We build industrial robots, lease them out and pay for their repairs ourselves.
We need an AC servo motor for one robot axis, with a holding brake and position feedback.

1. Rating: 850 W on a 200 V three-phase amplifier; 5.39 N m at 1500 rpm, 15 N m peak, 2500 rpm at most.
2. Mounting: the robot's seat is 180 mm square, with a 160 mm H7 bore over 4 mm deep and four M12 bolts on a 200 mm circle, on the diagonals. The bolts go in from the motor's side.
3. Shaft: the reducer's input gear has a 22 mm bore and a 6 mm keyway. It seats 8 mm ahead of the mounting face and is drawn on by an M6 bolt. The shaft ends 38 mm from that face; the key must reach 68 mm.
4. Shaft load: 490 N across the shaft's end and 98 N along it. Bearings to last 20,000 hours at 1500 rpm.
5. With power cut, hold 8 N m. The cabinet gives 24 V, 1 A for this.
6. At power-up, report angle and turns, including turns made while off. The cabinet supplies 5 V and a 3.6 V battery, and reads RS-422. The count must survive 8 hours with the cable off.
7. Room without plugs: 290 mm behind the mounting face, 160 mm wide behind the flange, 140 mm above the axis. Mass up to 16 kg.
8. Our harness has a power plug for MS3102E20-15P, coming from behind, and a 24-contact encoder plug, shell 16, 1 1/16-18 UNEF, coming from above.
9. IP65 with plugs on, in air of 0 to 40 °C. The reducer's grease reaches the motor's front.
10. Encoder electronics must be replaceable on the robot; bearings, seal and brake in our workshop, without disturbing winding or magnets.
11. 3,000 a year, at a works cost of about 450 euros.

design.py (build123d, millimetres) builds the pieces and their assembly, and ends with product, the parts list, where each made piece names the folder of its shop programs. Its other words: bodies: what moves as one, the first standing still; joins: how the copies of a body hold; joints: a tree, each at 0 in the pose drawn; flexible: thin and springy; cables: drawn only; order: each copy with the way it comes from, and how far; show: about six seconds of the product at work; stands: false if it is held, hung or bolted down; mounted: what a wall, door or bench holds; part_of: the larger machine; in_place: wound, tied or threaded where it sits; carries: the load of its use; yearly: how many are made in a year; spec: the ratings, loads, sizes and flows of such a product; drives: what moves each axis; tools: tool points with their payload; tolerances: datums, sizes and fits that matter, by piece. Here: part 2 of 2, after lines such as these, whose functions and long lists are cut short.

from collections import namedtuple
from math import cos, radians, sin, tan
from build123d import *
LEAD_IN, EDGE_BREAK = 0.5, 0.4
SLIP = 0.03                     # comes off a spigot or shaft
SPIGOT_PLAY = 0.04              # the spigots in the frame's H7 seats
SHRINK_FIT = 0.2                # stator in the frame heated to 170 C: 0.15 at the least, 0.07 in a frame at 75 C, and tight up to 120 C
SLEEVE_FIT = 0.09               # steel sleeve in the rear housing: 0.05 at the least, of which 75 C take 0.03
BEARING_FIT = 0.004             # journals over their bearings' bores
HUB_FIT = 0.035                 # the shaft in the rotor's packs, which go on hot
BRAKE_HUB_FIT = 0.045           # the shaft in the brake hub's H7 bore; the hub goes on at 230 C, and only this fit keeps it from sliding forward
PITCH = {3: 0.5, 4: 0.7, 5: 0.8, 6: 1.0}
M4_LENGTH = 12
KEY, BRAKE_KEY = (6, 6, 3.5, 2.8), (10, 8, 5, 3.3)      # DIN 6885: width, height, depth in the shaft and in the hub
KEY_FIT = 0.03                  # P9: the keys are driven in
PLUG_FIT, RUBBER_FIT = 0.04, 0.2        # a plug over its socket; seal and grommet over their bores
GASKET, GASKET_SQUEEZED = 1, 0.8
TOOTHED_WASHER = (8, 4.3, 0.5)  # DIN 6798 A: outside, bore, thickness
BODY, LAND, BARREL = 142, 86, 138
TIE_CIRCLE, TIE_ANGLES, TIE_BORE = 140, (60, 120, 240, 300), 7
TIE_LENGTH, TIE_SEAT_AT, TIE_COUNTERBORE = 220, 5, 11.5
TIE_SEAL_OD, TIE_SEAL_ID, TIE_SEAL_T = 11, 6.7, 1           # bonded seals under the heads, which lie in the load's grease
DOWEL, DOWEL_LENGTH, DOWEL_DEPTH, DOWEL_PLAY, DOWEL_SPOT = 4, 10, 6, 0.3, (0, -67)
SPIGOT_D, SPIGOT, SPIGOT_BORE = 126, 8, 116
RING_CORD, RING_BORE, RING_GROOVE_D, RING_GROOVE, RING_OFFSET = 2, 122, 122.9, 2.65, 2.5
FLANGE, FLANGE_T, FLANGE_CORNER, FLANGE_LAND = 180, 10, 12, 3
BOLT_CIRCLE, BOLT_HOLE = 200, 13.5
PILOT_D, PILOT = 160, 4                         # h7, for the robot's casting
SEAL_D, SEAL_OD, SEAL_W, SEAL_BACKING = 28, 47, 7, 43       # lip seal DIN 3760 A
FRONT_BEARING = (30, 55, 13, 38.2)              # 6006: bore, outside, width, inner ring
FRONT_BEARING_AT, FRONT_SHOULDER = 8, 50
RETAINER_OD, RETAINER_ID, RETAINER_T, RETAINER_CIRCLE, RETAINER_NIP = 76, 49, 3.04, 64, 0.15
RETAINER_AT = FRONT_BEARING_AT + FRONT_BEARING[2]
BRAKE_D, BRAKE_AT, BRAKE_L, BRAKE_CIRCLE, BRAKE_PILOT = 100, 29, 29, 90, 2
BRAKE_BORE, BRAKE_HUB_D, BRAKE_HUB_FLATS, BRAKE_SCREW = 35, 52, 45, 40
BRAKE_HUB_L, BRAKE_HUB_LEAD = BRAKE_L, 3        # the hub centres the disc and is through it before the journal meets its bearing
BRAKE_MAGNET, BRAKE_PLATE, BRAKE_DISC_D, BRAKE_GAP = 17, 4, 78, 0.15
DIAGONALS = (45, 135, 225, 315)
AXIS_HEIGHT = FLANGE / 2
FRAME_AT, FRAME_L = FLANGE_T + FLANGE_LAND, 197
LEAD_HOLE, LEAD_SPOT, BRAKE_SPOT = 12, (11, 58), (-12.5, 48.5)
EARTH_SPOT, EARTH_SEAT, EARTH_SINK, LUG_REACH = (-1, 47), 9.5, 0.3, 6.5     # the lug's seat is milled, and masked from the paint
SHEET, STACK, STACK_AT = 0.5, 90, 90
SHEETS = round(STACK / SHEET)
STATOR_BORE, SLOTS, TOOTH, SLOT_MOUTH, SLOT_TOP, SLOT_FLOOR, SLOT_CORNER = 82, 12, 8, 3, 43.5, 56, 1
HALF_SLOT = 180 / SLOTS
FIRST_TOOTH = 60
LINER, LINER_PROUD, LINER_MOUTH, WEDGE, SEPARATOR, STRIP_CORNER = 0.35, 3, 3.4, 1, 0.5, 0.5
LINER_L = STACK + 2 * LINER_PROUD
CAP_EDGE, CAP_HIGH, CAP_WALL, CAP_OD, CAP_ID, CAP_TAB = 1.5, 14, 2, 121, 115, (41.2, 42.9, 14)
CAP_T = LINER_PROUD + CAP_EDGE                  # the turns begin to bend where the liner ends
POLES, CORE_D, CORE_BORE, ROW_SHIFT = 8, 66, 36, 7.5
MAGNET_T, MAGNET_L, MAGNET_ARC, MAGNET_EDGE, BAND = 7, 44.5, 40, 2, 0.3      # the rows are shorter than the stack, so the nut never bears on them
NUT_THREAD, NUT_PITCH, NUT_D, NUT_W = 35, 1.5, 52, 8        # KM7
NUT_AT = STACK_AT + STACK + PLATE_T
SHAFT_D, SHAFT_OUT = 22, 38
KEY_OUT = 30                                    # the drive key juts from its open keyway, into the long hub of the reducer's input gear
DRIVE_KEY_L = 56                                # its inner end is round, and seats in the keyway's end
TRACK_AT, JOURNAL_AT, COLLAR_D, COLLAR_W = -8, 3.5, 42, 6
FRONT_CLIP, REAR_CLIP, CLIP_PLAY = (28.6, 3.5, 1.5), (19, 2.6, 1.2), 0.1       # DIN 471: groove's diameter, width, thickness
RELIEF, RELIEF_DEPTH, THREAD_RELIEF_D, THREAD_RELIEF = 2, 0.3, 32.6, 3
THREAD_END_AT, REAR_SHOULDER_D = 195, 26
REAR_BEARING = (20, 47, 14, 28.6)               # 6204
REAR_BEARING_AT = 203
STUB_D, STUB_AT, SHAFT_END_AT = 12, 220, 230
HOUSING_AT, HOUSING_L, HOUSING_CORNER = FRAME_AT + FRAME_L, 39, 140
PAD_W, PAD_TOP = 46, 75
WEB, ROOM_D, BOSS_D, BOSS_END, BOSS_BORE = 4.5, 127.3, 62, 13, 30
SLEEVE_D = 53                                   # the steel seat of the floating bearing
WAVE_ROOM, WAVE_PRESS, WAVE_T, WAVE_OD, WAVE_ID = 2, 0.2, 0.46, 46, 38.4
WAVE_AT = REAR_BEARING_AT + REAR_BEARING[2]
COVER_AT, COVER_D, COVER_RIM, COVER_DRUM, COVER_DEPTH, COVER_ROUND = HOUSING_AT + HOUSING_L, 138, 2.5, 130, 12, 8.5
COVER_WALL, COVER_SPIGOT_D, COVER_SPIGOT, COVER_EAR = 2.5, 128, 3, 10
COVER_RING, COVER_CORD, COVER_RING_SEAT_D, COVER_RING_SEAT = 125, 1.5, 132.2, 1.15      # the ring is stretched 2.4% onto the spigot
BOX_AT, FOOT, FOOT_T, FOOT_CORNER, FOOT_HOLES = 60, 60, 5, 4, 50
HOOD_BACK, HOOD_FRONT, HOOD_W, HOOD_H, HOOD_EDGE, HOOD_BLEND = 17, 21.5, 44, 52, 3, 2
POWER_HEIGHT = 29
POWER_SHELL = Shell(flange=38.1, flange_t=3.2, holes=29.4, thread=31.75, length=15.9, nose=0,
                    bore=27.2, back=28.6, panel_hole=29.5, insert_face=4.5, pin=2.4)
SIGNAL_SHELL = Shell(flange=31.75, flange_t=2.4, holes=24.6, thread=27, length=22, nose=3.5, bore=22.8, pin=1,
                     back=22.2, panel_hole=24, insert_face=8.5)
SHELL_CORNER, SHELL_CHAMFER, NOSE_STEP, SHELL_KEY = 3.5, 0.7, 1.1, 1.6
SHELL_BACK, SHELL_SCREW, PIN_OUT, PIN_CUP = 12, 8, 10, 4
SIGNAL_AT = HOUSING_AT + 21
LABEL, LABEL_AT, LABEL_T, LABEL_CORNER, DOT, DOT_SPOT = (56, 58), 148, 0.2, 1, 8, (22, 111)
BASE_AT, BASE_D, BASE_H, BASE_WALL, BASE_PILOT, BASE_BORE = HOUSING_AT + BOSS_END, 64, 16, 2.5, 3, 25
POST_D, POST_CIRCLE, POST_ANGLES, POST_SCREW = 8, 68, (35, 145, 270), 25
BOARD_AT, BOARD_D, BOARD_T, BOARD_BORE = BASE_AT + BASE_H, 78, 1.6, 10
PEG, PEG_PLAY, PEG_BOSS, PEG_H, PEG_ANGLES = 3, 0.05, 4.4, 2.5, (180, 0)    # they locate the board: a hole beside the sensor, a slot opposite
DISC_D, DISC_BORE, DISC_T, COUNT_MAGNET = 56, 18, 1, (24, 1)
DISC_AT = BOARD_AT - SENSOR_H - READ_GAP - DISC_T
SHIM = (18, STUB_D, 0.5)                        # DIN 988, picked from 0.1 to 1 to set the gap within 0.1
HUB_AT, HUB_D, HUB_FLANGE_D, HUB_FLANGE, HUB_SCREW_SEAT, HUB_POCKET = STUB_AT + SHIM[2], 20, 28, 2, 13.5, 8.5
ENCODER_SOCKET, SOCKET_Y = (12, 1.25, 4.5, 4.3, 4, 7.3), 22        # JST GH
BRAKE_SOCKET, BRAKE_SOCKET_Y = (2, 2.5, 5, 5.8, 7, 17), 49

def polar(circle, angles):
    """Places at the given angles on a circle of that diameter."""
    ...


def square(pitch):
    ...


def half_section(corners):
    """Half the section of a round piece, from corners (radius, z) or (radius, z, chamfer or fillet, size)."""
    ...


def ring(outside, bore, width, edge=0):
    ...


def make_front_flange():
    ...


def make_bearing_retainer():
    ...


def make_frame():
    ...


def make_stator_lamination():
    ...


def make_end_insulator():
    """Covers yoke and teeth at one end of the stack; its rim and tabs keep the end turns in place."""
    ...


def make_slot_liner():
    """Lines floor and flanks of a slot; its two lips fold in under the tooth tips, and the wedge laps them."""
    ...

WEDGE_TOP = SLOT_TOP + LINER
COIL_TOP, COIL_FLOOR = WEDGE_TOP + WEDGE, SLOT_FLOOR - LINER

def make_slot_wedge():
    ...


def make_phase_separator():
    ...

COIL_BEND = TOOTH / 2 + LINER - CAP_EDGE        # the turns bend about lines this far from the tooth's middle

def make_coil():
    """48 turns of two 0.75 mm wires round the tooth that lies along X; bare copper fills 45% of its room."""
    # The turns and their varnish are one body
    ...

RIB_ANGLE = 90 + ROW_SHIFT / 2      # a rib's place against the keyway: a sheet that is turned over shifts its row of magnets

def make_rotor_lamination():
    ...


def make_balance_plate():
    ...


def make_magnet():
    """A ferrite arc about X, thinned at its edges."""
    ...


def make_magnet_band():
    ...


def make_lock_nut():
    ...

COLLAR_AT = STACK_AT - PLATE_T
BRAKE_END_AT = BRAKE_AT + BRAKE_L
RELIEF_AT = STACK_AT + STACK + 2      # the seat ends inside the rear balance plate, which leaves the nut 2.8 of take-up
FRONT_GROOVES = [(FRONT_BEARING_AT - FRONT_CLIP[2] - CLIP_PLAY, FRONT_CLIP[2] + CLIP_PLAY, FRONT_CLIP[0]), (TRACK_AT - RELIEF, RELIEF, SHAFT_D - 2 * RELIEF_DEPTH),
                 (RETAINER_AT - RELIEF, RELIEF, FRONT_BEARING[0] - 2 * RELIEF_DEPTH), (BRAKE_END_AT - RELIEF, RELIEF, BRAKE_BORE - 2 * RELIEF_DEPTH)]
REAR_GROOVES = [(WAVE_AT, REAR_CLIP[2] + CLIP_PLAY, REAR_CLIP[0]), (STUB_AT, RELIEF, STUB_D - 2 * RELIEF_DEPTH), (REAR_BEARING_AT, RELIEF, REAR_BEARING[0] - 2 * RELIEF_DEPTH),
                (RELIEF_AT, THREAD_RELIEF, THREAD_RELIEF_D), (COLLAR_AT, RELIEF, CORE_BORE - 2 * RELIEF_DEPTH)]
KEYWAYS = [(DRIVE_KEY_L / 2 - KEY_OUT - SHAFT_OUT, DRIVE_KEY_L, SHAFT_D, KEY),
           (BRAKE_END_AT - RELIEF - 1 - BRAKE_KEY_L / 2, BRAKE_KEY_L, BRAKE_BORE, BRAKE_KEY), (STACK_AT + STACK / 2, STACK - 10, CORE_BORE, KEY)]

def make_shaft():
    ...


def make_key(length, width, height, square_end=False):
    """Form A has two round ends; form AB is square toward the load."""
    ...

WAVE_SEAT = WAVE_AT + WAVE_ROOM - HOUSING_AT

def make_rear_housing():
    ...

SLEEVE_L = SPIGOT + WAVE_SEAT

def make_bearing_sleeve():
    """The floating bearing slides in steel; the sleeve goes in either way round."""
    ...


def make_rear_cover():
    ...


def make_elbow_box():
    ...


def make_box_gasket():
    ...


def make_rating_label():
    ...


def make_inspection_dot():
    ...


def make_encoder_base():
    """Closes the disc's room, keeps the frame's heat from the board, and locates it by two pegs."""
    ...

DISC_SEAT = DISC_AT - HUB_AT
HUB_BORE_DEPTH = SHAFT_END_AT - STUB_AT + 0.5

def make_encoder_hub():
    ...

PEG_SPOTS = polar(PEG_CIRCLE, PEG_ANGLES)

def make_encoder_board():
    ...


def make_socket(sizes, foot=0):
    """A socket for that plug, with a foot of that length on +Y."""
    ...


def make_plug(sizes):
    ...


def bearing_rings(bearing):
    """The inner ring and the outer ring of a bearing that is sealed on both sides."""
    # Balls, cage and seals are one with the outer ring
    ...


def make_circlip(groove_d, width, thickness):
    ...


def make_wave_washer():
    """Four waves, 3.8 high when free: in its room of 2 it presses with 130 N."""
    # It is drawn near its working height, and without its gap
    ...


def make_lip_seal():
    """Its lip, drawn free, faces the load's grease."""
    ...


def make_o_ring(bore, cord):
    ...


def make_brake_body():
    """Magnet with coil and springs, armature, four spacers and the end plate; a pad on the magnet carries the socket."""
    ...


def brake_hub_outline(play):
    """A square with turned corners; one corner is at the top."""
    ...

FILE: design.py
def make_brake_disc():
    """The lined disc, released: it floats on the hub between armature and end plate."""
    with BuildPart() as disc:
        with BuildSketch(Plane.XY.offset(BRAKE_MAGNET + BRAKE_PLATE + BRAKE_GAP)):
            Circle(BRAKE_DISC_D / 2)
            add(brake_hub_outline(0.1), mode=Mode.SUBTRACT)
        extrude(amount=BRAKE_L - BRAKE_MAGNET - 2 * (BRAKE_PLATE + BRAKE_GAP))
    return disc.part


def make_brake_hub():
    with BuildPart() as hub:
        extrude(brake_hub_outline(0), amount=BRAKE_HUB_L)
        chamfer(hub.edges().group_by(Axis.Z)[0], BRAKE_HUB_LEAD)
        revolve(half_section([(0, 0), (BRAKE_BORE / 2, 0), (BRAKE_BORE / 2, BRAKE_HUB_L - LEAD_IN), (BRAKE_BORE / 2 + LEAD_IN, BRAKE_HUB_L), (0, BRAKE_HUB_L)]), mode=Mode.SUBTRACT)
        with Locations((0, BRAKE_BORE / 2)):
            Box(BRAKE_KEY[0] + SLIP, 2 * BRAKE_KEY[3], 2 * BRAKE_HUB_L, mode=Mode.SUBTRACT)
    return hub.part


SIGNAL_PINS = polar(17.2, range(6, 360, 24)) + polar(9.4, range(0, 360, 45)) + [(0, 0)]     # twelve of the outer ring are wired
POWER_PINS = polar(15.2, range(60, -300, -60)) + [(0, 0)]       # A to F, clockwise from the key; G is not used


def shell_flange(shell):
    with BuildSketch() as outline:
        RectangleRounded(shell.flange, shell.flange, SHELL_CORNER)
        with Locations(*square(shell.holes)):
            Circle(1.6, mode=Mode.SUBTRACT)
    return outline.sketch


def make_receptacle(shell, pins):
    """Shell and insert; the coupling thread runs down to the flange, and a key in the bore clocks the plug."""
    top, r = shell.flange_t + shell.length, shell.thread / 2
    nose = [(r - NOSE_STEP, top - shell.nose), (r - NOSE_STEP, top, chamfer, 0.3)] if shell.nose else []
    with BuildPart() as receptacle:
        extrude(shell_flange(shell), amount=shell.flange_t)
        revolve(half_section([(0, -SHELL_BACK), (shell.back / 2, -SHELL_BACK, chamfer, LEAD_IN), (shell.back / 2, 1), (r, 1),
                              (r, top - shell.nose, chamfer, SHELL_CHAMFER), *nose, (shell.bore / 2, top), (shell.bore / 2, shell.insert_face), (0, shell.insert_face)]))
        with BuildSketch(Plane.XY.offset(shell.insert_face)), Locations((0, shell.bore / 2 - SHELL_KEY / 4)):
            Rectangle(SHELL_KEY, SHELL_KEY)
        extrude(amount=top - shell.insert_face - 1)
        with Locations(*pins):
            Hole(shell.pin / 2)
    return receptacle.part


def make_contact(shell):
    """A pin, held in the insert between its collar and its solder cup."""
    r, face = shell.pin / 2, shell.insert_face
    with BuildPart() as pin:
        revolve(half_section([(0, -SHELL_BACK - PIN_CUP), (r + 0.5, -SHELL_BACK - PIN_CUP), (r + 0.5, -SHELL_BACK), (r, -SHELL_BACK),
                              (r, face), (r + 0.4, face), (r + 0.4, face + 1), (r, face + 1), (r, face + PIN_OUT, fillet, 0.8 * r), (0, face + PIN_OUT)]))
    return pin.part


def make_receptacle_gasket(shell):
    with BuildPart() as gasket:
        extrude(shell_flange(shell), amount=GASKET)
        Hole(shell.panel_hole / 2)
    return gasket.part


def make_grommet():
    """Its barb catches inside the frame's wall."""
    r, bore, flange, grip = (LEAD_HOLE + RUBBER_FIT) / 2, LEAD_HOLE / 2 - 1.5, LEAD_HOLE / 2 + 1.5, 11.5
    with BuildPart() as grommet:
        revolve(half_section([(bore, -grip - 1.5, fillet, 0.5), (r - 0.4, -grip - 1.5), (r + 0.6, -grip), (r, -grip), (r, 0), (flange, 0),
                              (flange, 1.5, fillet, 0.6), (bore, 1.5, fillet, 1)]))
    return grommet.part


LUG_T, LUG_WASHER = 0.8, 0.9


def make_earth_lug():
    """A ring with its crimp barrel bent upright on -X."""
    with BuildPart() as lug:
        with BuildSketch():
            Circle(4)
            Rectangle(LUG_REACH + 1.3, 3.6, align=(Align.MAX, Align.CENTER))
            Circle(2.15, mode=Mode.SUBTRACT)
        extrude(amount=LUG_T)
        with BuildSketch(), Locations((-LUG_REACH, 0)):
            Circle(1.7)
        extrude(amount=6)
    return lug.part


def make_screw(d, length, head_d, head_h, crown, key=0):
    """A screw with a hexagon socket of that key, or else a cross recess."""
    with BuildPart() as screw:
        revolve(half_section([(0, -length), (d / 2, -length, chamfer, 0.12 * d), (d / 2, 0), (head_d / 2, 0), (head_d / 2, head_h, *crown), (0, head_h)]))
        with BuildSketch(Plane.XY.offset(head_h)):
            if key:
                RegularPolygon(key / 2, 6, major_radius=False)
            else:
                Rectangle(d, d / 4)
                Rectangle(d / 4, d)
        extrude(amount=-0.55 * head_h, mode=Mode.SUBTRACT)
    return screw.part


def make_toothed_washer():
    """Pressed flat; its teeth cut through paint."""
    outside, bore, thickness = TOOTHED_WASHER
    with BuildPart() as washer:
        add(ring(outside, bore, thickness))
        with PolarLocations(outside / 2, 11):
            Box(2, 0.5, 2 * thickness, mode=Mode.SUBTRACT)
    return washer.part


def make_dowel():
    with BuildPart() as dowel:
        revolve(half_section([(0, 0), (DOWEL / 2, 0, chamfer, 0.4), (DOWEL / 2, DOWEL_LENGTH, chamfer, 0.4), (0, DOWEL_LENGTH)]))
    return dowel.part


# ================================================================ places
MOTOR = Plane(origin=(0, 0, AXIS_HEIGHT), x_dir=(0, -1, 0), z_dir=(-1, 0, 0)).location
FLIP = Rot(0, 180, 0)


def at(station, x=0, y=0, turn=0):
    """A place on or beside the axis; Z points to the rear."""
    return MOTOR * Pos(x, y, station) * Rot(0, 0, turn)


def on_top(x, station, height):
    """A place above the axis; Z points up, X across."""
    return at(station, x, height) * Rot(-90, 0, 0)


TEETH = [FIRST_TOOTH + 2 * HALF_SLOT * k for k in range(SLOTS)]
MAGNET_PLACES = [(STACK_AT + (row + 0.5) * STACK / 2 - MAGNET_L / 2, RIB_ANGLE - row * ROW_SHIFT + (k + 0.5) * 360 / POLES) for row in (0, 1) for k in range(POLES)]
BOX = Pos(-BOX_AT, 0, AXIS_HEIGHT + BODY / 2 + GASKET_SQUEEZED)
POWER = BOX * Plane(origin=(-HOOD_BACK - GASKET_SQUEEZED, 0, POWER_HEIGHT), x_dir=(0, -1, 0), z_dir=(-1, 0, 0)).location
SIGNAL = on_top(0, SIGNAL_AT, PAD_TOP + GASKET_SQUEEZED)
EARTH = on_top(*EARTH_SPOT, BODY / 2 - EARTH_SINK) * Rot(0, 0, 90)
BRAKE_PLUG = on_top(*BRAKE_SPOT, BRAKE_SOCKET_Y)
PLUG = at(BOARD_AT + BOARD_T, 0, SOCKET_Y)

if __name__ == "__main__":
    stator_sheet, rotor_sheet, insulator, liner = make_stator_lamination(), make_rotor_lamination(), make_end_insulator(), make_slot_liner()
    wedge, separator, coil, magnet, plate = make_slot_wedge(), make_phase_separator(), make_coil(), make_magnet(), make_balance_plate()
    front_inner, front_outer = bearing_rings(FRONT_BEARING)
    rear_inner, rear_outer = bearing_rings(REAR_BEARING)
    keys = [on_top(0, station, d / 2 - key[2]) * make_key(length, *key[:2], square_end=d == SHAFT_D) for station, length, d, key in KEYWAYS]
    frame_ring, dowel = make_o_ring(RING_BORE, RING_CORD), make_dowel()
    signal_pin, power_pin = make_contact(SIGNAL_SHELL), make_contact(POWER_SHELL)
    tie_seal, toothed_washer = ring(TIE_SEAL_OD, TIE_SEAL_ID, TIE_SEAL_T), make_toothed_washer()
    tie_bolt = make_screw(6, TIE_LENGTH, 10, 6, (chamfer, 0.6), 5)
    brake_screw = make_screw(5, BRAKE_SCREW, 8.5, 5, (chamfer, 0.5), 4)
    m4_screw = make_screw(4, M4_LENGTH, 7.6, 2.2, (fillet, 1.9), 2.5)
    shell_screw = make_screw(3, SHELL_SCREW, 5.6, 2.4, (fillet, 1.2))
    post_screw = make_screw(3, POST_SCREW, 5.6, 2.4, (fillet, 1.2))
    ring_middle = RING_OFFSET + RING_GROOVE / 2
    stack_middle = STACK_AT + STACK / 2

    assembly = Compound(children=[
        at(FRAME_AT) * make_frame(),  # Frame-1
        at(0) * make_front_flange(),  # Front flange-1
        at(HOUSING_AT) * make_rear_housing(),  # Rear housing-1
        at(COVER_AT) * make_rear_cover(),  # Rear cover-1
        BOX * make_elbow_box(),  # Elbow box-1
        BOX * Pos(Z=-(GASKET + GASKET_SQUEEZED) / 2) * make_box_gasket(),  # Box gasket-1
        on_top(0, LABEL_AT, BODY / 2) * make_rating_label(),  # Rating label-1
        on_top(*DOT_SPOT, BODY / 2) * make_inspection_dot(),  # Inspection dot-1
        *[at(STACK_AT + k * SHEET) * stator_sheet for k in range(SHEETS)],  # Stator lamination
        at(STACK_AT) * FLIP * insulator,  # End insulator-1
        at(STACK_AT + STACK) * insulator,  # End insulator-2
        *[at(STACK_AT - LINER_PROUD, turn=a + HALF_SLOT) * liner for a in TEETH],  # Slot liner
        *[at(stack_middle, turn=a) * coil for a in TEETH],  # Coil
        *[at(stack_middle, turn=a + HALF_SLOT) * Pos((COIL_TOP + COIL_FLOOR) / 2, SEPARATOR / 2) * Rot(90, 0, 0) * separator for a in TEETH],  # Phase separator
        *[at(stack_middle, turn=a + HALF_SLOT) * Plane.YZ.offset(WEDGE_TOP).location * wedge for a in TEETH],  # Slot wedge
        at(0) * make_shaft(),  # Shaft-1
        keys[0],  # Drive key-1
        keys[1],  # Brake key-1
        keys[2],  # Rotor key-1
        *[at(STACK_AT + k * SHEET) * rotor_sheet for k in range(SHEETS // 2)],  # Rotor lamination
        *[at(stack_middle + (k + 1) * SHEET) * FLIP * rotor_sheet for k in range(SHEETS // 2)],  # Rotor lamination
        at(COLLAR_AT) * plate,  # Balance plate-1
        at(STACK_AT + STACK) * plate,  # Balance plate-2
        at(NUT_AT) * make_lock_nut(),  # Rotor lock nut-1
        *[at(station, turn=angle) * magnet for station, angle in MAGNET_PLACES],  # Magnet
        at(STACK_AT) * make_magnet_band(),  # Magnet band-1
        at(FRONT_BEARING_AT) * front_inner,  # Front bearing inner ring-1
        at(FRONT_BEARING_AT) * front_outer,  # Front bearing outer ring-1
        at(REAR_BEARING_AT) * rear_inner,  # Rear bearing inner ring-1
        at(REAR_BEARING_AT) * rear_outer,  # Rear bearing outer ring-1
        at(FRONT_BEARING_AT - FRONT_CLIP[2]) * make_circlip(*FRONT_CLIP),  # Front circlip-1
        at(WAVE_AT) * make_circlip(*REAR_CLIP),  # Rear circlip-1
        at(HOUSING_AT - SPIGOT) * make_bearing_sleeve(),  # Bearing sleeve-1
        at(WAVE_AT - WAVE_PRESS / 2) * make_wave_washer(),  # Wave washer-1
        at(RETAINER_AT) * make_bearing_retainer(),  # Bearing retainer-1
        *[at(RETAINER_AT + RETAINER_T, *p) * m4_screw for p in polar(RETAINER_CIRCLE, DIAGONALS)],  # Retainer screw, thread lock
        at(-PILOT) * make_lip_seal(),  # Shaft seal-1
        at(BRAKE_AT) * make_brake_body(),  # Brake body-1
        at(BRAKE_AT) * make_brake_disc(),  # Brake disc-1
        BRAKE_PLUG * make_socket(BRAKE_SOCKET, 8),  # Brake socket-1
        BRAKE_PLUG * Pos(Z=1) * make_plug(BRAKE_SOCKET),  # Brake plug-1
        at(BRAKE_END_AT - BRAKE_HUB_L) * make_brake_hub(),  # Brake hub-1
        *[at(BRAKE_END_AT, *p) * brake_screw for p in polar(BRAKE_CIRCLE, DIAGONALS)],  # Brake screw, thread lock
        *[at(station) * frame_ring for station in (FRAME_AT + ring_middle, HOUSING_AT - ring_middle)],  # Frame O-ring
        *[at(station, *DOWEL_SPOT) * dowel for station in (FRAME_AT + DOWEL_DEPTH - DOWEL_LENGTH, HOUSING_AT - DOWEL_DEPTH)],  # Dowel
        *[at(TIE_SEAT_AT - TIE_SEAL_T, *p) * tie_seal for p in polar(TIE_CIRCLE, TIE_ANGLES)],  # Sealing washer
        *[at(TIE_SEAT_AT - TIE_SEAL_T, *p) * FLIP * tie_bolt for p in polar(TIE_CIRCLE, TIE_ANGLES)],  # Tie bolt
        at(COVER_AT - COVER_RING_SEAT / 2) * make_o_ring(COVER_SPIGOT_D - 2 * SLIP, COVER_CORD),  # Cover O-ring-1
        *[at(COVER_AT + COVER_RIM, *p) * m4_screw for p in polar(TIE_CIRCLE, TIE_ANGLES)],  # Cover screw, thread lock
        *[BOX * Pos(*p, FOOT_T) * toothed_washer for p in square(FOOT_HOLES)],  # Toothed lock washer
        *[BOX * Pos(*p, FOOT_T + TOOTHED_WASHER[2]) * m4_screw for p in square(FOOT_HOLES)],  # Box screw
        on_top(*LEAD_SPOT, BODY / 2) * make_grommet(),  # Lead grommet-1
        EARTH * make_earth_lug(),  # Earth lug-1
        EARTH * Pos(Z=LUG_T) * ring(7.6, 4.1, LUG_WASHER),  # Earth washer-1
        EARTH * Pos(Z=LUG_T + LUG_WASHER) * m4_screw,  # Earth screw-1
        POWER * make_receptacle(POWER_SHELL, POWER_PINS),  # Power receptacle-1
        *[POWER * Pos(*p) * power_pin for p in POWER_PINS],  # Power pin
        SIGNAL * make_receptacle(SIGNAL_SHELL, SIGNAL_PINS),  # Encoder receptacle-1
        *[SIGNAL * Pos(*p) * signal_pin for p in SIGNAL_PINS],  # Signal pin
        POWER * Pos(Z=-(GASKET + GASKET_SQUEEZED) / 2) * make_receptacle_gasket(POWER_SHELL),  # Receptacle gasket-1
        SIGNAL * Pos(Z=-(GASKET + GASKET_SQUEEZED) / 2) * make_receptacle_gasket(SIGNAL_SHELL),  # Encoder receptacle gasket-1
        *[place * Pos(*p, shell.flange_t) * shell_screw for place, shell in ((POWER, POWER_SHELL), (SIGNAL, SIGNAL_SHELL)) for p in square(shell.holes)],  # Receptacle screw, thread lock
        at(BASE_AT) * make_encoder_base(),  # Encoder base-1
        at(STUB_AT) * ring(*SHIM),  # Hub shim-1
        at(HUB_AT) * make_encoder_hub(),  # Encoder hub-1
        at(DISC_AT) * ring(DISC_D, DISC_BORE, DISC_T),  # Encoder disc-1
        at(DISC_AT + DISC_T) * ring(COUNT_MAGNET[0], DISC_BORE, COUNT_MAGNET[1]),  # Turn counter magnet-1
        at(HUB_AT + HUB_SCREW_SEAT) * m4_screw,  # Hub screw, thread lock-1
        at(BOARD_AT) * make_encoder_board(),  # Encoder board-1
        *[at(BOARD_AT + BOARD_T, *p) * post_screw for p in polar(POST_CIRCLE, POST_ANGLES)],  # Board screw, thread lock
        PLUG * make_socket(ENCODER_SOCKET),  # Encoder socket-1
        PLUG * Pos(Z=1) * make_plug(ENCODER_SOCKET),  # Encoder plug-1
    ])


# ================================================================ wiring
def through(place, point, way):
    """A point of a cable with its direction, both given in that place's coordinates."""
    spot = (place * Pos(*point)).position
    ahead = (place * Pos(Vector(*point) + Vector(*way).normalized())).position
    return ["stator", [round(v, 2) for v in spot], [round(v, 3) for v in ahead - spot]]


def wire(d, colour, *points):
    return {"d": d, "finish": f"{colour} plastic", "through": list(points)}


COIL_START, COIL_FINISH, LINK_R = 47, 53.5, 50      # radii of a coil's two ends, and of the links between coils


def coil_end(tooth, radius, way):
    """Where a lead leaves the front end turn of a coil."""
    height = CAP_T - CAP_EDGE + radius * tan(radians(HALF_SLOT)) - SEPARATOR / 2 - COIL_BEND
    return through(at(STACK_AT - height, turn=TEETH[tooth]), (radius, 0, 0), way)


def link(tooth):
    """From one coil to the next of its phase, each phase in a lane of its own."""
    lane = STACK_AT - 19 - 2.6 * (tooth % 3)
    between = [through(at(lane, turn=TEETH[tooth] + a), (LINK_R, 0, 0), (0, 1, 0)) for a in (23, 45, 67)]
    return wire(2, PHASE_COLOURS[tooth % 3], coil_end(tooth, COIL_FINISH, (0, 1, -1)), *between, coil_end(tooth + 3, COIL_START, (0, 1, 1)))


def star_link(tooth):
    return wire(1.6, "yellow", coil_end(tooth, COIL_FINISH, (0.2, 1, -0.8)), through(at(STACK_AT - 18.5, turn=TEETH[tooth] + HALF_SLOT), (COIL_FINISH + 2, 0, 0), (0, 1, 0)),
                coil_end(tooth + 1, COIL_FINISH, (-0.2, 1, 0.8)))


def cup(place, pin):
    return through(place, (*pin, -SHELL_BACK - PIN_CUP), (0, 0, 1))


def in_grommet(across, along):
    return through(on_top(*LEAD_SPOT, BODY / 2), (across, along, -7), (0, 0, 1))


def to_power_pin(letter, bend, aside=0):
    """Round inside the elbow box, in a bend of that radius, and into a pin."""
    x, y = pin = POWER_PINS["ABCDEF".index(letter)]
    return [through(POWER, (x + aside, y - bend, -SHELL_BACK - PIN_CUP - bend), (0, 1, 0)), cup(POWER, pin)]


def in_plug(place, sizes, way, rise=0, ahead=0):
    """Where a wire leaves its way of a plug, or has bent over toward +Y."""
    ways, pitch, *_, top = sizes
    return through(place, ((way - (ways - 1) / 2) * pitch, ahead, top + rise), (0, 1, 0) if ahead else (0, 0, 1))


def signal_wire(way):
    ways, pitch, *_ = ENCODER_SOCKET
    x, pin = (way - (ways - 1) / 2) * pitch, sorted(SIGNAL_PINS[:ways])[way]
    return wire(0.9, SIGNAL_COLOURS[way], in_plug(PLUG, ENCODER_SOCKET, way), in_plug(PLUG, ENCODER_SOCKET, way, 6, 9),
                through(at(SIGNAL_AT - pin[1] + 7, (x + pin[0]) / 2, 47), (0, 0, 0), (0, 0.3, -1)), cup(SIGNAL, pin))


PHASE_COLOURS = ("white", "red", "black")       # V, U, W: the order U, V, W turns the shaft anticlockwise, seen from the load
SIGNAL_COLOURS = ("red", "black", "orange", "grey", "blue", "white", "yellow", "white", "green", "white", "brown", "white")

# Rails and what they feed; amplifier, battery and stop circuit stand in the robot's cabinet.
#   200 V three-phase from the amplifier, 6.2 A rated and 17 A peak: power pins A, B, C -> leads U, V, W (1.25 mm2) -> four coils a phase -> star point.
#   Protective earth: pin D -> green lead -> ring lug on the frame's bare, milled seat. The elbow box is bonded to the frame by four dry screws
#     and their toothed washers; each receptacle's conductive shell by its screws and a conductive gasket on a bare, milled seat.
#   24 V, 0.8 A from the cabinet's brake output, which the stop circuit cuts: pins E, F -> brake plug -> brake coil.
#   5 V, 0.15 A from the amplifier, and 3.6 V from the cabinet's battery: signal pins -> plug -> encoder board -> absolute sensor and turn counter.
#   Reset, and the RS-422 pairs A, B, Z and S to the amplifier's encoder input, share that plug; S gives turns and absolute angle at standstill.
# The leads in the box have some 80 mm more, so that it can be lifted off its plug, and the links are laced to the end turns
CABLES = [
    wire(2.6, PHASE_COLOURS[0], coil_end(0, COIL_START, (0, 0.3, -1)), in_grommet(1, -2), *to_power_pin("B", 9, 3.5)),
    wire(2.6, PHASE_COLOURS[1], coil_end(1, COIL_START, (0, 0, -1)), in_grommet(1.3, 1.9), *to_power_pin("A", 12, 4.5)),
    wire(2.6, PHASE_COLOURS[2], coil_end(2, COIL_START, (0, -0.3, -1)), in_grommet(-1.8, -0.6), *to_power_pin("C", 8.8, 2.2)),
    *[link(tooth) for tooth in range(SLOTS - 3)],
    *[star_link(tooth) for tooth in (SLOTS - 3, SLOTS - 2)],
    wire(2.6, "green", through(EARTH, (-LUG_REACH, 0, 6), (0, 0, 1)), *to_power_pin("D", 9, 1.8)),
    *[wire(1.6, "blue", in_plug(BRAKE_PLUG, BRAKE_SOCKET, way), in_plug(BRAKE_PLUG, BRAKE_SOCKET, way, 8), *to_power_pin(letter, 12, -4)) for way, letter in enumerate("EF")],
    *[signal_wire(way) for way in range(ENCODER_SOCKET[0])],
]


# ================================================================ the product
def copies(name, count):
    return [f"{name}-{k + 1}" for k in range(count)]


def put(names, way, travel):
    return {"put": [names] if isinstance(names, str) else names, "from": way, "travel": travel}


def tapped(d, start, way, depth, pitch=None, male=False):
    return {"male": male, "d": d, "pitch": pitch or PITCH[d], "from": list(start), "to": [a + depth * b for a, b in zip(start, way)]}


def round_fit(d, z, size, ra, **more):
    """The tolerance of a round face about a piece's axis."""
    return {"at": [d / 2, 0, z], "size": size, "ra": ra, **more}


def face_place(r, z, place):
    """The tolerance of a face across a piece's axis, from its first datum."""
    return {"at": [0, -r, z], "place": place}


FRONT, REAR, ABOVE = [1, 0, 0], [-1, 0, 0], [0, 0, 1]
STATOR_SHEETS, ROTOR_SHEETS = copies("Stator lamination", SHEETS), copies("Rotor lamination", SHEETS)
PACKS = {"front pack": ROTOR_SHEETS[:SHEETS // 2], "rear pack": ROTOR_SHEETS[SHEETS // 2:]}
LINERS, COILS, WEDGES, SEPARATORS = (copies(name, SLOTS) for name in ("Slot liner", "Coil", "Slot wedge", "Phase separator"))
MAGNETS = copies("Magnet", 2 * POLES)
SHELL_SCREWS = copies("Receptacle screw, thread lock", 8)
BLACK = "#1c1e1d paint"
OLIVE = "#4a4f2c paint"
BRAKE = "spring-applied holding brake 10 N m, 24 V 19 W, 100 x 29, for a square hub, with a keyed 2-way socket"
FRONT_BALL_BEARING = {"bought": "deep groove ball bearing 6006-2RS, 30 x 55 x 13", "material": "bearing steel 100Cr6", "finish": "steel"}
POWER_RECEPTACLE = "receptacle MS3102E20-15P, 7 pins, 500 V 23 A, conductive olive drab shell"
SIGNAL_RECEPTACLE = "threaded square-flange receptacle, shell 16, 1 1/16-18 UNEF, 24 pins of size 20, sealed, conductive olive drab shell"
M4_SCREW = {"bought": f"ISO7380 M4x{M4_LENGTH}", "finish": "blackened steel"}

product = {
    "name": "AC servo motor for a robot axis, 850 W",
    "yearly": 3000,
    "pieces": {
        "Frame": {"folder": "frame", "material": "aluminium 6063-T6", "finish": BLACK},
        "Front flange": {"folder": "front_flange", "material": "aluminium A356", "finish": BLACK},
        "Rear housing": {"folder": "rear_housing", "material": "aluminium A380", "finish": BLACK},
        "Rear cover": {"folder": "rear_cover", "material": "aluminium A380", "finish": BLACK},
        "Elbow box": {"folder": "elbow_box", "material": "aluminium A380", "finish": "#0e0f0f paint"},
        "Box gasket": {"folder": "box_gasket", "material": "rubber NBR", "finish": "black rubber"},
        "Rating label": {"folder": "rating_label", "material": "PET", "finish": "white plastic"},
        "Inspection dot": {"folder": "inspection_dot", "material": "PET", "finish": "white plastic"},
        "Stator lamination": {"folder": "stator_lamination", "material": "electrical steel M400-50A", "finish": "steel"},
        "End insulator": {"folder": "end_insulator", "material": "PBT-GF30 V0", "finish": "#e6dfc8 plastic"},
        "Slot liner": {"folder": "slot_liner", "material": "PET", "finish": "#f0ead6 plastic"},
        "Slot wedge": {"folder": "slot_wedge", "material": "PET", "finish": "#f0ead6 plastic"},
        "Phase separator": {"folder": "phase_separator", "material": "PET", "finish": "#f0ead6 plastic"},
        # Only the wire is bought: the maker winds and varnishes the coils
        "Coil": {"bought": "enamelled copper wire 0.75, class F: 48 turns of two strands, wound on the tooth", "material": "copper", "finish": "copper", "grams": 89},
        "Shaft": {"folder": "shaft", "material": "steel C45", "finish": "steel",
                  "threads": [tapped(NUT_THREAD, (0, 0, THREAD_END_AT), (0, 0, -1), THREAD_END_AT - RELIEF_AT - THREAD_RELIEF, NUT_PITCH, True)]},
        "Drive key": {"bought": f"parallel key DIN 6885 AB 6 x 6 x {DRIVE_KEY_L}", "material": "steel C45", "finish": "steel"},
        "Brake key": {"bought": f"parallel key DIN 6885 A 10 x 8 x {KEYWAYS[1][1]}", "material": "steel C45", "finish": "steel"},
        "Rotor key": {"bought": f"parallel key DIN 6885 A 6 x 6 x {KEYWAYS[2][1]}", "material": "steel C45", "finish": "steel"},
        "Rotor lamination": {"folder": "rotor_lamination", "material": "electrical steel M400-50A", "finish": "steel"},
        "Balance plate": {"folder": "balance_plate", "material": "aluminium 5052-H32", "finish": "aluminium"},
        "Rotor lock nut": {"bought": "lock nut DIN 981 KM7, M35 x 1.5, with thread lock", "material": "steel C45", "finish": "steel",
                           "threads": [tapped(NUT_THREAD, (0, 0, 0), (0, 0, 1), NUT_W, NUT_PITCH)]},
        "Magnet": {"bought": "ferrite arc magnet Y33H-2, R33 x R40 x 44.5, 40 degrees", "material": "ferrite", "finish": "#3a3a3c plastic", "grams": 38},
        # Only the tape is bought: the maker winds and cures the band
        "Magnet band": {"bought": "glass fibre banding tape in epoxy, class F", "material": "glass fibre epoxy", "finish": "#b9a25a plastic", "grams": 13},
        # Both bearings are the sealed kind, 2RS, greased for life
        "Front bearing inner ring": FRONT_BALL_BEARING,
        "Front bearing outer ring": FRONT_BALL_BEARING,
        "Rear bearing inner ring": {"bought": "BEARING 6204"},
        "Rear bearing outer ring": {"bought": "BEARING 6204"},
        "Front circlip": {"bought": "circlip DIN 471 30 x 1.5", "material": "spring steel", "finish": "blackened steel", "flexible": True},
        "Rear circlip": {"bought": "circlip DIN 471 20 x 1.2", "material": "spring steel", "finish": "blackened steel", "flexible": True},
        "Bearing sleeve": {"folder": "bearing_sleeve", "material": "steel C45", "finish": "steel"},
        "Wave washer": {"bought": "wave spring washer for a 47 bore, gap type, 46 x 38.4 x 0.46, 3.8 free, 130 N at 2", "material": "spring steel", "finish": "blackened steel", "flexible": True},
        "Bearing retainer": {"folder": "bearing_retainer", "material": "structural steel S355", "finish": "zinc steel"},
        "Shaft seal": {"bought": "radial shaft lip seal DIN 3760 A 28 x 47 x 7 NBR", "material": "rubber NBR", "finish": "black rubber", "grams": 16},
        "Brake body": {"bought": BRAKE, "material": "mild steel S235", "finish": "zinc steel", "grams": 1000},
        "Brake disc": {"bought": BRAKE, "material": "mild steel S235", "finish": "#6b5a45 plastic", "grams": 60},
        "Brake socket": {"bought": BRAKE, "material": "PA6", "finish": "#efe9d8 plastic", "grams": 1},
        "Brake plug": {"bought": "keyed latching plug, 2 ways at 2.5, 250 V 3 A 125 C, with crimp contacts", "material": "PBT", "finish": "white plastic", "grams": 0.6},
        "Brake hub": {"bought": f"square hub {BRAKE_HUB_FLATS} x {BRAKE_HUB_L}, bore {BRAKE_BORE} H7, keyway {BRAKE_KEY[0]}", "material": "steel C45", "finish": "steel"},
        "Frame O-ring": {"bought": f"ORING {RING_BORE}x{RING_CORD}", "material": "rubber NBR"},
        "Cover O-ring": {"bought": f"ORING {COVER_RING}x{COVER_CORD}", "material": "rubber NBR"},
        "Dowel": {"bought": f"ISO2338 {DOWEL}x{DOWEL_LENGTH}"},
        "Tie bolt": {"bought": f"through bolt M6 x {TIE_LENGTH}, socket cap head, 10.9", "material": "bolt steel 23MnB4", "finish": "blackened steel",
                     "threads": [tapped(6, (0, 0, -TIE_LENGTH), (0, 0, 1), 24, male=True)]},
        # The steel ring and the rubber lip in its bore are one body
        "Sealing washer": {"bought": f"bonded seal for M6, {TIE_SEAL_ID} x {TIE_SEAL_OD} x {TIE_SEAL_T}, self-centring, steel ring with NBR lip", "material": "mild steel S235", "finish": "zinc steel"},
        "Retainer screw, thread lock": M4_SCREW,
        "Cover screw, thread lock": M4_SCREW,
        "Box screw": M4_SCREW,
        "Toothed lock washer": {"bought": "serrated lock washer DIN 6798 A M4, black zinc", "material": "spring steel", "finish": "blackened steel"},
        "Hub screw, thread lock": M4_SCREW,
        "Earth screw": {**M4_SCREW, "finish": "zinc steel"},
        "Brake screw, thread lock": {"bought": f"ISO4762 M5x{BRAKE_SCREW}", "finish": "blackened steel"},
        "Receptacle screw, thread lock": {"bought": f"ISO7045 M3x{SHELL_SCREW}", "finish": "blackened steel"},
        "Board screw, thread lock": {"bought": f"ISO7045 M3x{POST_SCREW}"},
        "Lead grommet": {"bought": "barbed rubber cable bush for a 12 hole, bore 9", "material": "rubber NBR", "finish": "black rubber"},
        "Earth lug": {"bought": "crimp ring terminal M4, 1.25 mm2, bent 90 degrees", "material": "copper", "finish": "zinc steel"},
        # The spring washer is drawn pressed flat, without its slit
        "Earth washer": {"bought": "spring lock washer DIN 127 M4", "material": "spring steel", "finish": "zinc steel"},
        "Power receptacle": {"bought": POWER_RECEPTACLE, "material": "aluminium", "finish": OLIVE, "grams": 36},
        "Power pin": {"bought": POWER_RECEPTACLE, "material": "brass", "finish": "chrome", "grams": 1.5},
        "Encoder receptacle": {"bought": SIGNAL_RECEPTACLE, "material": "aluminium", "finish": OLIVE, "grams": 26},

        "Signal pin": {"bought": SIGNAL_RECEPTACLE, "material": "brass", "finish": "chrome", "grams": 0.3},
        "Receptacle gasket": {"bought": "conductive flange gasket for MIL-DTL-5015 shell 20, 1 thick, nickel-graphite filled", "material": "silicone", "finish": "black rubber"},
        "Encoder receptacle gasket": {"bought": "conductive flange gasket for MIL-DTL-83723 shell 16, 1 thick, nickel-graphite filled", "material": "silicone", "finish": "black rubber"},
        "Encoder base": {"folder": "encoder_base", "material": "PPS-GF40", "finish": "black plastic"},
        "Hub shim": {"bought": "shim ring DIN 988 12 x 18 x 0.5", "material": "spring steel", "finish": "steel"},
        "Encoder hub": {"folder": "encoder_hub", "material": "stainless steel 303", "finish": "stainless steel"},
        "Encoder disc": {"bought": "reflective glass encoder disc 56 x 18 x 1, with an absolute code track and a fine track", "material": "glass", "finish": "chrome", "grams": 5.5},
        "Turn counter magnet": {"bought": "bonded ring magnet 24 x 18 x 1, two poles", "material": "ferrite", "finish": "#3a3a3c plastic", "grams": 1},
        "Encoder board": {"folder": "encoder_board", "material": "FR4", "finish": "green plastic"},
        "Encoder socket": {"bought": "header JST BM12B-GHS-TBT, 12 ways", "material": "PA6", "finish": "#efe9d8 plastic", "grams": 0.6},
        "Encoder plug": {"bought": "plug JST GHR-12V-S with crimp contacts", "material": "PBT", "finish": "white plastic", "grams": 0.4},
    },
    "bodies": {
        "stator": ["Frame-1"],
        # The brake disc turns with the hub, but slides on it by 0.15 as the brake closes
        "rotor": ["Shaft-1", "Drive key-1", "Brake key-1", "Rotor key-1", *ROTOR_SHEETS, *copies("Balance plate", 2), "Rotor lock nut-1", *MAGNETS, "Magnet band-1",
                  "Front bearing inner ring-1", "Rear bearing inner ring-1", "Front circlip-1", "Rear circlip-1", "Brake hub-1", "Brake disc-1",
                  "Hub shim-1", "Encoder hub-1", "Encoder disc-1", "Turn counter magnet-1", "Hub screw, thread lock-1"],
    },
    "joins": [
        # Bonding varnish, cured under the stacking press, makes one stack of the stator's sheets and two packs of the rotor's
        *[[a, b, "glue"] for sheets in (STATOR_SHEETS, *PACKS.values()) for a, b in zip(sheets, sheets[1:])],
        # Shrink fits: the outer piece goes on hot
        *[[sheet, "Frame-1", "press"] for sheet in STATOR_SHEETS],
        *[[name, "Shaft-1", "press"] for name in (*ROTOR_SHEETS, "Brake hub-1")],
        ["Bearing sleeve-1", "Rear housing-1", "press"],
        ["End insulator-1", STATOR_SHEETS[0], "glue"], ["End insulator-2", STATOR_SHEETS[-1], "glue"],
        *[[name, coil, "glue"] for names in (LINERS, WEDGES, SEPARATORS) for name, coil in zip(names, COILS)],
        *[[coil, "End insulator-1", "glue"] for coil in COILS],
        *[[magnet, ROTOR_SHEETS[(1 + 2 * (k // POLES)) * SHEETS // 4], "glue"] for k, magnet in enumerate(MAGNETS)],
        *[["Magnet band-1", magnet, "glue"] for magnet in MAGNETS],
        *[[name, "Shaft-1", "press"] for name in ("Drive key-1", "Brake key-1", "Rotor key-1", "Front bearing inner ring-1", "Rear bearing inner ring-1")],
        *[[dowel, "Frame-1", "press"] for dowel in copies("Dowel", 2)],
        ["Shaft seal-1", "Front flange-1", "press"], ["Lead grommet-1", "Frame-1", "press"],
        ["Rating label-1", "Frame-1", "glue"], ["Inspection dot-1", "Frame-1", "glue"],
        ["Encoder disc-1", "Encoder hub-1", "glue"], ["Turn counter magnet-1", "Encoder hub-1", "glue"],
        ["Encoder socket-1", "Encoder board-1", "solder"],
        ["Encoder plug-1", "Encoder socket-1", "press"], ["Brake plug-1", "Brake socket-1", "press"],     # they latch, and a thumb lets them go
    ],
    "joints": [{"name": "shaft", "type": "hinge", "on": "stator", "moves": "rotor", "at": [0, 0, AXIS_HEIGHT], "axis": FRONT}],
    # All twelve coils and sixteen magnets make the torque; the rated torque holds to 1500 rpm, and the speed is the highest
    "drives": [{"joint": "shaft", "by": ["Coil-1", "Magnet-1"], "rated": 5.39, "peak": 15, "speed": 2500 * 6, "brake": True}],
    "tools": [{"on": "Shaft-1", "at": [SHAFT_OUT, 0, AXIS_HEIGHT], "payload_kg": 50}],
    # Sizes are held about the size as drawn. Along the axis they keep the wave washer's room within 0.5 and the hub's shim within its range.
    # Across it they keep the rotor within 0.1 of the middle of its 0.7 gap, and the sensor within 0.35 of its track.
    "tolerances": {
        "Frame": {"datums": [[0, BODY / 2 - 2, 0], [SPIGOT_D / 2, 0, STACK_AT + STACK / 2 - FRAME_AT]], "features": [
            round_fit(SPIGOT_D, STACK_AT + STACK / 2 - FRAME_AT, "H7", 1.6), round_fit(SPIGOT_D, SPIGOT - 2, "H7", 1.6, position=0.04),
            face_place(-BODY / 2 + 2, FRAME_L, 0.05)]},
        "Stator lamination": {"features": [round_fit(SPIGOT_D + SHRINK_FIT, SHEET / 2, "js6", 1.6)]},
        "Rotor lamination": {"features": [{"at": [0, -CORE_BORE / 2, SHEET / 2], "size": "H6", "ra": 1.6}]},
        "Shaft": {"general": "ISO 2768-mK", "datums": [[0, -FRONT_BEARING[0] / 2 - 1, RETAINER_AT], [FRONT_BEARING[0] / 2, 0, FRONT_BEARING_AT + FRONT_BEARING[2] / 2]], "features": [
            round_fit(SHAFT_D, -SHAFT_OUT / 2, "h6", 0.8), round_fit(SEAL_D, 0, "h8", 0.4),
            round_fit(BRAKE_BORE + BRAKE_HUB_FIT, BRAKE_END_AT - BRAKE_HUB_L / 2, "js6", 0.8), round_fit(CORE_BORE + HUB_FIT, STACK_AT + STACK / 2, "js6", 0.8),
            round_fit(STUB_D - SLIP / 3, SHAFT_END_AT - 4, "js6", 0.8, position=0.02),
            *[round_fit(bore + BEARING_FIT, station + width / 2, [-0.002, 0.007], 0.4)      # k5
              for (bore, _, width, _), station in ((FRONT_BEARING, FRONT_BEARING_AT), (REAR_BEARING, REAR_BEARING_AT))],
            *[round_fit(d, station + width / 2, "h11", 3.2) for station, width, d in (FRONT_GROOVES[0], REAR_GROOVES[0])],
            face_place(FRONT_CLIP[0] / 2 + 0.3, FRONT_GROOVES[0][0], 0.05), face_place(REAR_CLIP[0] / 2 + 0.2, WAVE_AT + REAR_GROOVES[0][1], 0.1),
            *[face_place(r, station, 0.1) for r, station in ((SHAFT_D / 2 + 1, TRACK_AT), (REAR_BEARING[0] / 2 + 1, REAR_BEARING_AT), (STUB_D / 2 + 1, STUB_AT))],
            *[{"at": [side * (width - KEY_FIT) / 2, d / 2 - depth + 1, station + length / 2 - width], "place": 0.025}        # the keyways' flanks; their width is gauged to P9
              for station, length, d, (width, _, depth, _) in KEYWAYS for side in (1, -1)]]},
        "Front flange": {"datums": [[0, (FLANGE + PILOT_D) / 4, 0], [PILOT_D / 2, 0, -PILOT / 2]], "features": [
            round_fit(PILOT_D, -PILOT / 2, "h7", 1.6), round_fit(SEAL_OD, 0, "H8", 1.6, position=0.05),
            round_fit(FRONT_BEARING[1], FRONT_BEARING_AT + FRONT_BEARING[2] / 2, "H7", 1.6, position=0.04),
            round_fit(SPIGOT_D - SPIGOT_PLAY, FRAME_AT + SPIGOT - 2, "js7", 1.6, position=0.04), round_fit(RING_GROOVE_D, FRAME_AT + RING_OFFSET + 1, "js9", 1.6),
            face_place(FRONT_SHOULDER / 2 + 1, FRONT_BEARING_AT, 0.03), face_place(RETAINER_CIRCLE / 2, RETAINER_AT - RETAINER_NIP, 0.03),
            face_place(-BODY / 2 + 2, FRAME_AT, 0.05)]},
        "Rear housing": {"datums": [[TIE_CIRCLE / 2 - 2, 0, 0], [(SPIGOT_D - SPIGOT_PLAY) / 2, 0, 2 - SPIGOT]], "features": [
            round_fit(SPIGOT_D - SPIGOT_PLAY, 2 - SPIGOT, "js7", 1.6), round_fit(RING_GROOVE_D, -RING_OFFSET - 1, "js9", 1.6),
            round_fit(SLEEVE_D, 0, "H7", 1.6, position=0.03), round_fit(BOSS_BORE, BOSS_END - 2, "H8", 1.6, position=0.03),
            round_fit(COVER_SPIGOT_D, HOUSING_L - COVER_SPIGOT, "H8", 1.6),
            face_place(WAVE_OD / 2 - 2, WAVE_SEAT, 0.05), face_place(BOSS_BORE / 2 + 3, BOSS_END, 0.05)]},
        "Bearing sleeve": {"features": [round_fit(SLEEVE_D + SLEEVE_FIT, SLEEVE_L / 2, "js6", 0.8), round_fit(REAR_BEARING[1], SLEEVE_L / 2, "H6", 0.8, position=0.02)]},
        "Rear cover": {"features": [round_fit(COVER_SPIGOT_D - 2 * SLIP, -COVER_SPIGOT / 2, "h8", 1.6)]},
        "Encoder hub": {"datums": [[HUB_D / 2 - 2, 0, 0], [STUB_D / 2, 0, HUB_BORE_DEPTH / 2]], "features": [
            round_fit(STUB_D, HUB_BORE_DEPTH / 2, "H7", 0.8), round_fit(DISC_BORE - 2 * SLIP, DISC_SEAT + DISC_T, "h8", 1.6, position=0.03),
            face_place(HUB_FLANGE_D / 2 - 2, DISC_SEAT, 0.05)]},
        "Encoder base": {"datums": [[BASE_D / 2 - 8, 0, 0], [BOSS_BORE / 2 - 0.05, 0, -1]], "features": [
            *[{"at": [x, y, BASE_H + 1], "d": PEG - PEG_PLAY, "size": [-0.05, 0.05], "position": 0.2} for x, y in PEG_SPOTS], face_place(-BASE_D / 2 + 1, BASE_H, 0.1)]},
    },
    "cables": CABLES,
    # The stator is also wired and dipped before it goes in, and the rotor magnetised and balanced
    "order": [
        {"put": ["Frame-1"]},
        {"group": "wound stator", "steps": [
            *[put(sheet, REAR, 2 * SHEET) for sheet in STATOR_SHEETS],
            put(LINERS, REAR, LINER_L + 5), put("End insulator-1", FRONT, 15), put("End insulator-2", REAR, 15),
            {"put": COILS, "in_place": "wound"},
            put(SEPARATORS, REAR, LINER_L + 20), put(WEDGES, REAR, LINER_L + 20)]},
        # The stack drops onto its shoulder with the notch within 3 degrees of the top; its leads are led out while the frame's front is open.
        put("@wound stator", REAR, 140),
        put("Dowel-1", FRONT, 12), put("Dowel-2", REAR, 12), put("Lead grommet-1", ABOVE, 15),
        {"group": "rotor and flange", "steps": [
            {"put": ["Front flange-1"]},
            put("Frame O-ring-1", REAR, 25),
            put(["Front bearing inner ring-1", "Front bearing outer ring-1"], REAR, 30),
            put("Bearing retainer-1", REAR, 15), put(copies("Retainer screw, thread lock", 4), REAR, 25),
            put(["Brake body-1", "Brake disc-1", "Brake socket-1"], REAR, 15), put(copies("Brake screw, thread lock", 4), REAR, 45),
            {"group": "rotor", "steps": [
                {"put": ["Shaft-1"]},
                put("Balance plate-1", REAR, 150), put(["Rotor key-1", "Brake key-1"], ABOVE, 15),
                # A pack is stacked to its height within half a sheet.
                *[step for pack, sheets in PACKS.items()
                  for step in ({"group": pack, "steps": [put(sheet, REAR, 2 * SHEET) for sheet in sheets]}, put(f"@{pack}", REAR, 145))],
                put("Balance plate-2", REAR, 55), put("Rotor lock nut-1", REAR, 50),
                *[put(magnet, through(at(0, turn=angle), (0, 0, 0), (1, 0, 0))[2], 10) for magnet, (_, angle) in zip(MAGNETS, MAGNET_PLACES)],
                {"put": ["Magnet band-1"], "in_place": "wound"},
                put("Brake hub-1", FRONT, 100),
                put(["Rear bearing inner ring-1", "Rear bearing outer ring-1"], REAR, 30), put("Rear circlip-1", REAR, 15)]},
            # With the brake released by 24 V, the rotor is lowered and turned until its hub drops through the disc. Only then is it
            # pressed home, against a tube that passes the seal's bore and bears on the inner ring.
            put("@rotor", REAR, 105),
            put("Front circlip-1", FRONT, 50), put("Shaft seal-1", FRONT, 50)]},
        put("@rotor and flange", FRONT, 230),
        {"group": "rear end", "steps": [{"put": ["Rear housing-1"]}, put("Bearing sleeve-1", FRONT, 25), put("Frame O-ring-2", FRONT, 12), put("Wave washer-1", FRONT, 25)]},
        put("@rear end", REAR, 35),
        put(copies("Sealing washer", 4), FRONT, 15), put(copies("Tie bolt", 4), FRONT, TIE_LENGTH + 15),
        put("Earth lug-1", ABOVE, 10), put("Earth washer-1", ABOVE, 10), put("Earth screw-1", ABOVE, 20), put("Brake plug-1", ABOVE, 30),
        put("Box gasket-1", ABOVE, 15), put("Elbow box-1", ABOVE, 20), put(copies("Toothed lock washer", 4), ABOVE, 60), put(copies("Box screw", 4), ABOVE, 60),
        put("Receptacle gasket-1", REAR, 10), put(["Power receptacle-1", *copies("Power pin", len(POWER_PINS))], REAR, 25), put(SHELL_SCREWS[:4], REAR, 35),
        # The shim is picked by the depth from the base's rim to the shaft's shoulder.
        put("Encoder base-1", REAR, 40), put("Hub shim-1", REAR, 40),
        # The disc's track is centred on the hub's bore within 0.01, under a camera, before its glue is cured.
        {"group": "disc and hub", "steps": [{"put": ["Encoder hub-1"]}, put("Encoder disc-1", REAR, 10), put("Turn counter magnet-1", REAR, 10)]},
        # The hub is clamped at any angle: at the final test the board's controller stores that angle against the magnets, and the disc's run-out.
        put("@disc and hub", REAR, 40), put("Hub screw, thread lock-1", REAR, 35),
        {"group": "board", "steps": [{"put": ["Encoder board-1"]}, put("Encoder socket-1", REAR, 10)]},
        put("@board", REAR, 20), put(copies("Board screw, thread lock", 3), REAR, 40),
        # The encoder's receptacle comes with its wires and plug, which pass through its opening.
        put("Encoder receptacle gasket-1", ABOVE, 10), put(["Encoder receptacle-1", *copies("Signal pin", len(SIGNAL_PINS))], ABOVE, 25), put(SHELL_SCREWS[4:], ABOVE, 35),
        put("Encoder plug-1", REAR, 15),
        {"group": "cover and ring", "steps": [{"put": ["Rear cover-1"]}, put("Cover O-ring-1", FRONT, 10)]},
        put("@cover and ring", REAR, 15), put(copies("Cover screw, thread lock", 4), REAR, 25),
        put(["Rating label-1", "Inspection dot-1", "Drive key-1"], ABOVE, 10),
    ],
    "show": [{"move": {"shaft": 90}, "seconds": 0.7}, {"move": {"shaft": 180}, "seconds": 0.7},
             {"move": {"shaft": 1080}, "seconds": 2.3}, {"move": {"shaft": 0}, "seconds": 2.3}],
    "carries": [{"on": ["Shaft-1"], "newtons": 490}],
    "stands": False, "mounted": ["Front flange-1"], "part_of": "industrial robot arm",
    "spec": {
        "grams": 14000,
        "size": [KEY_OUT + SHAFT_OUT + COVER_AT + COVER_DEPTH, FLANGE, None], "mates": [["Front flange-1", f"PCD {BOLT_CIRCLE}"]],
        "volts": 200, "watts": 850, "ip": 65, "rpm": 2500, "celsius": [0, 40],      # sealed so with both plugs on
        "loads": [{"joint": "shaft", "newton_metres": 15}, {"on": "Shaft-1", "newtons": 98, "way": REAR, "at": [SHAFT_OUT, 0, AXIS_HEIGHT]}],
    },
}
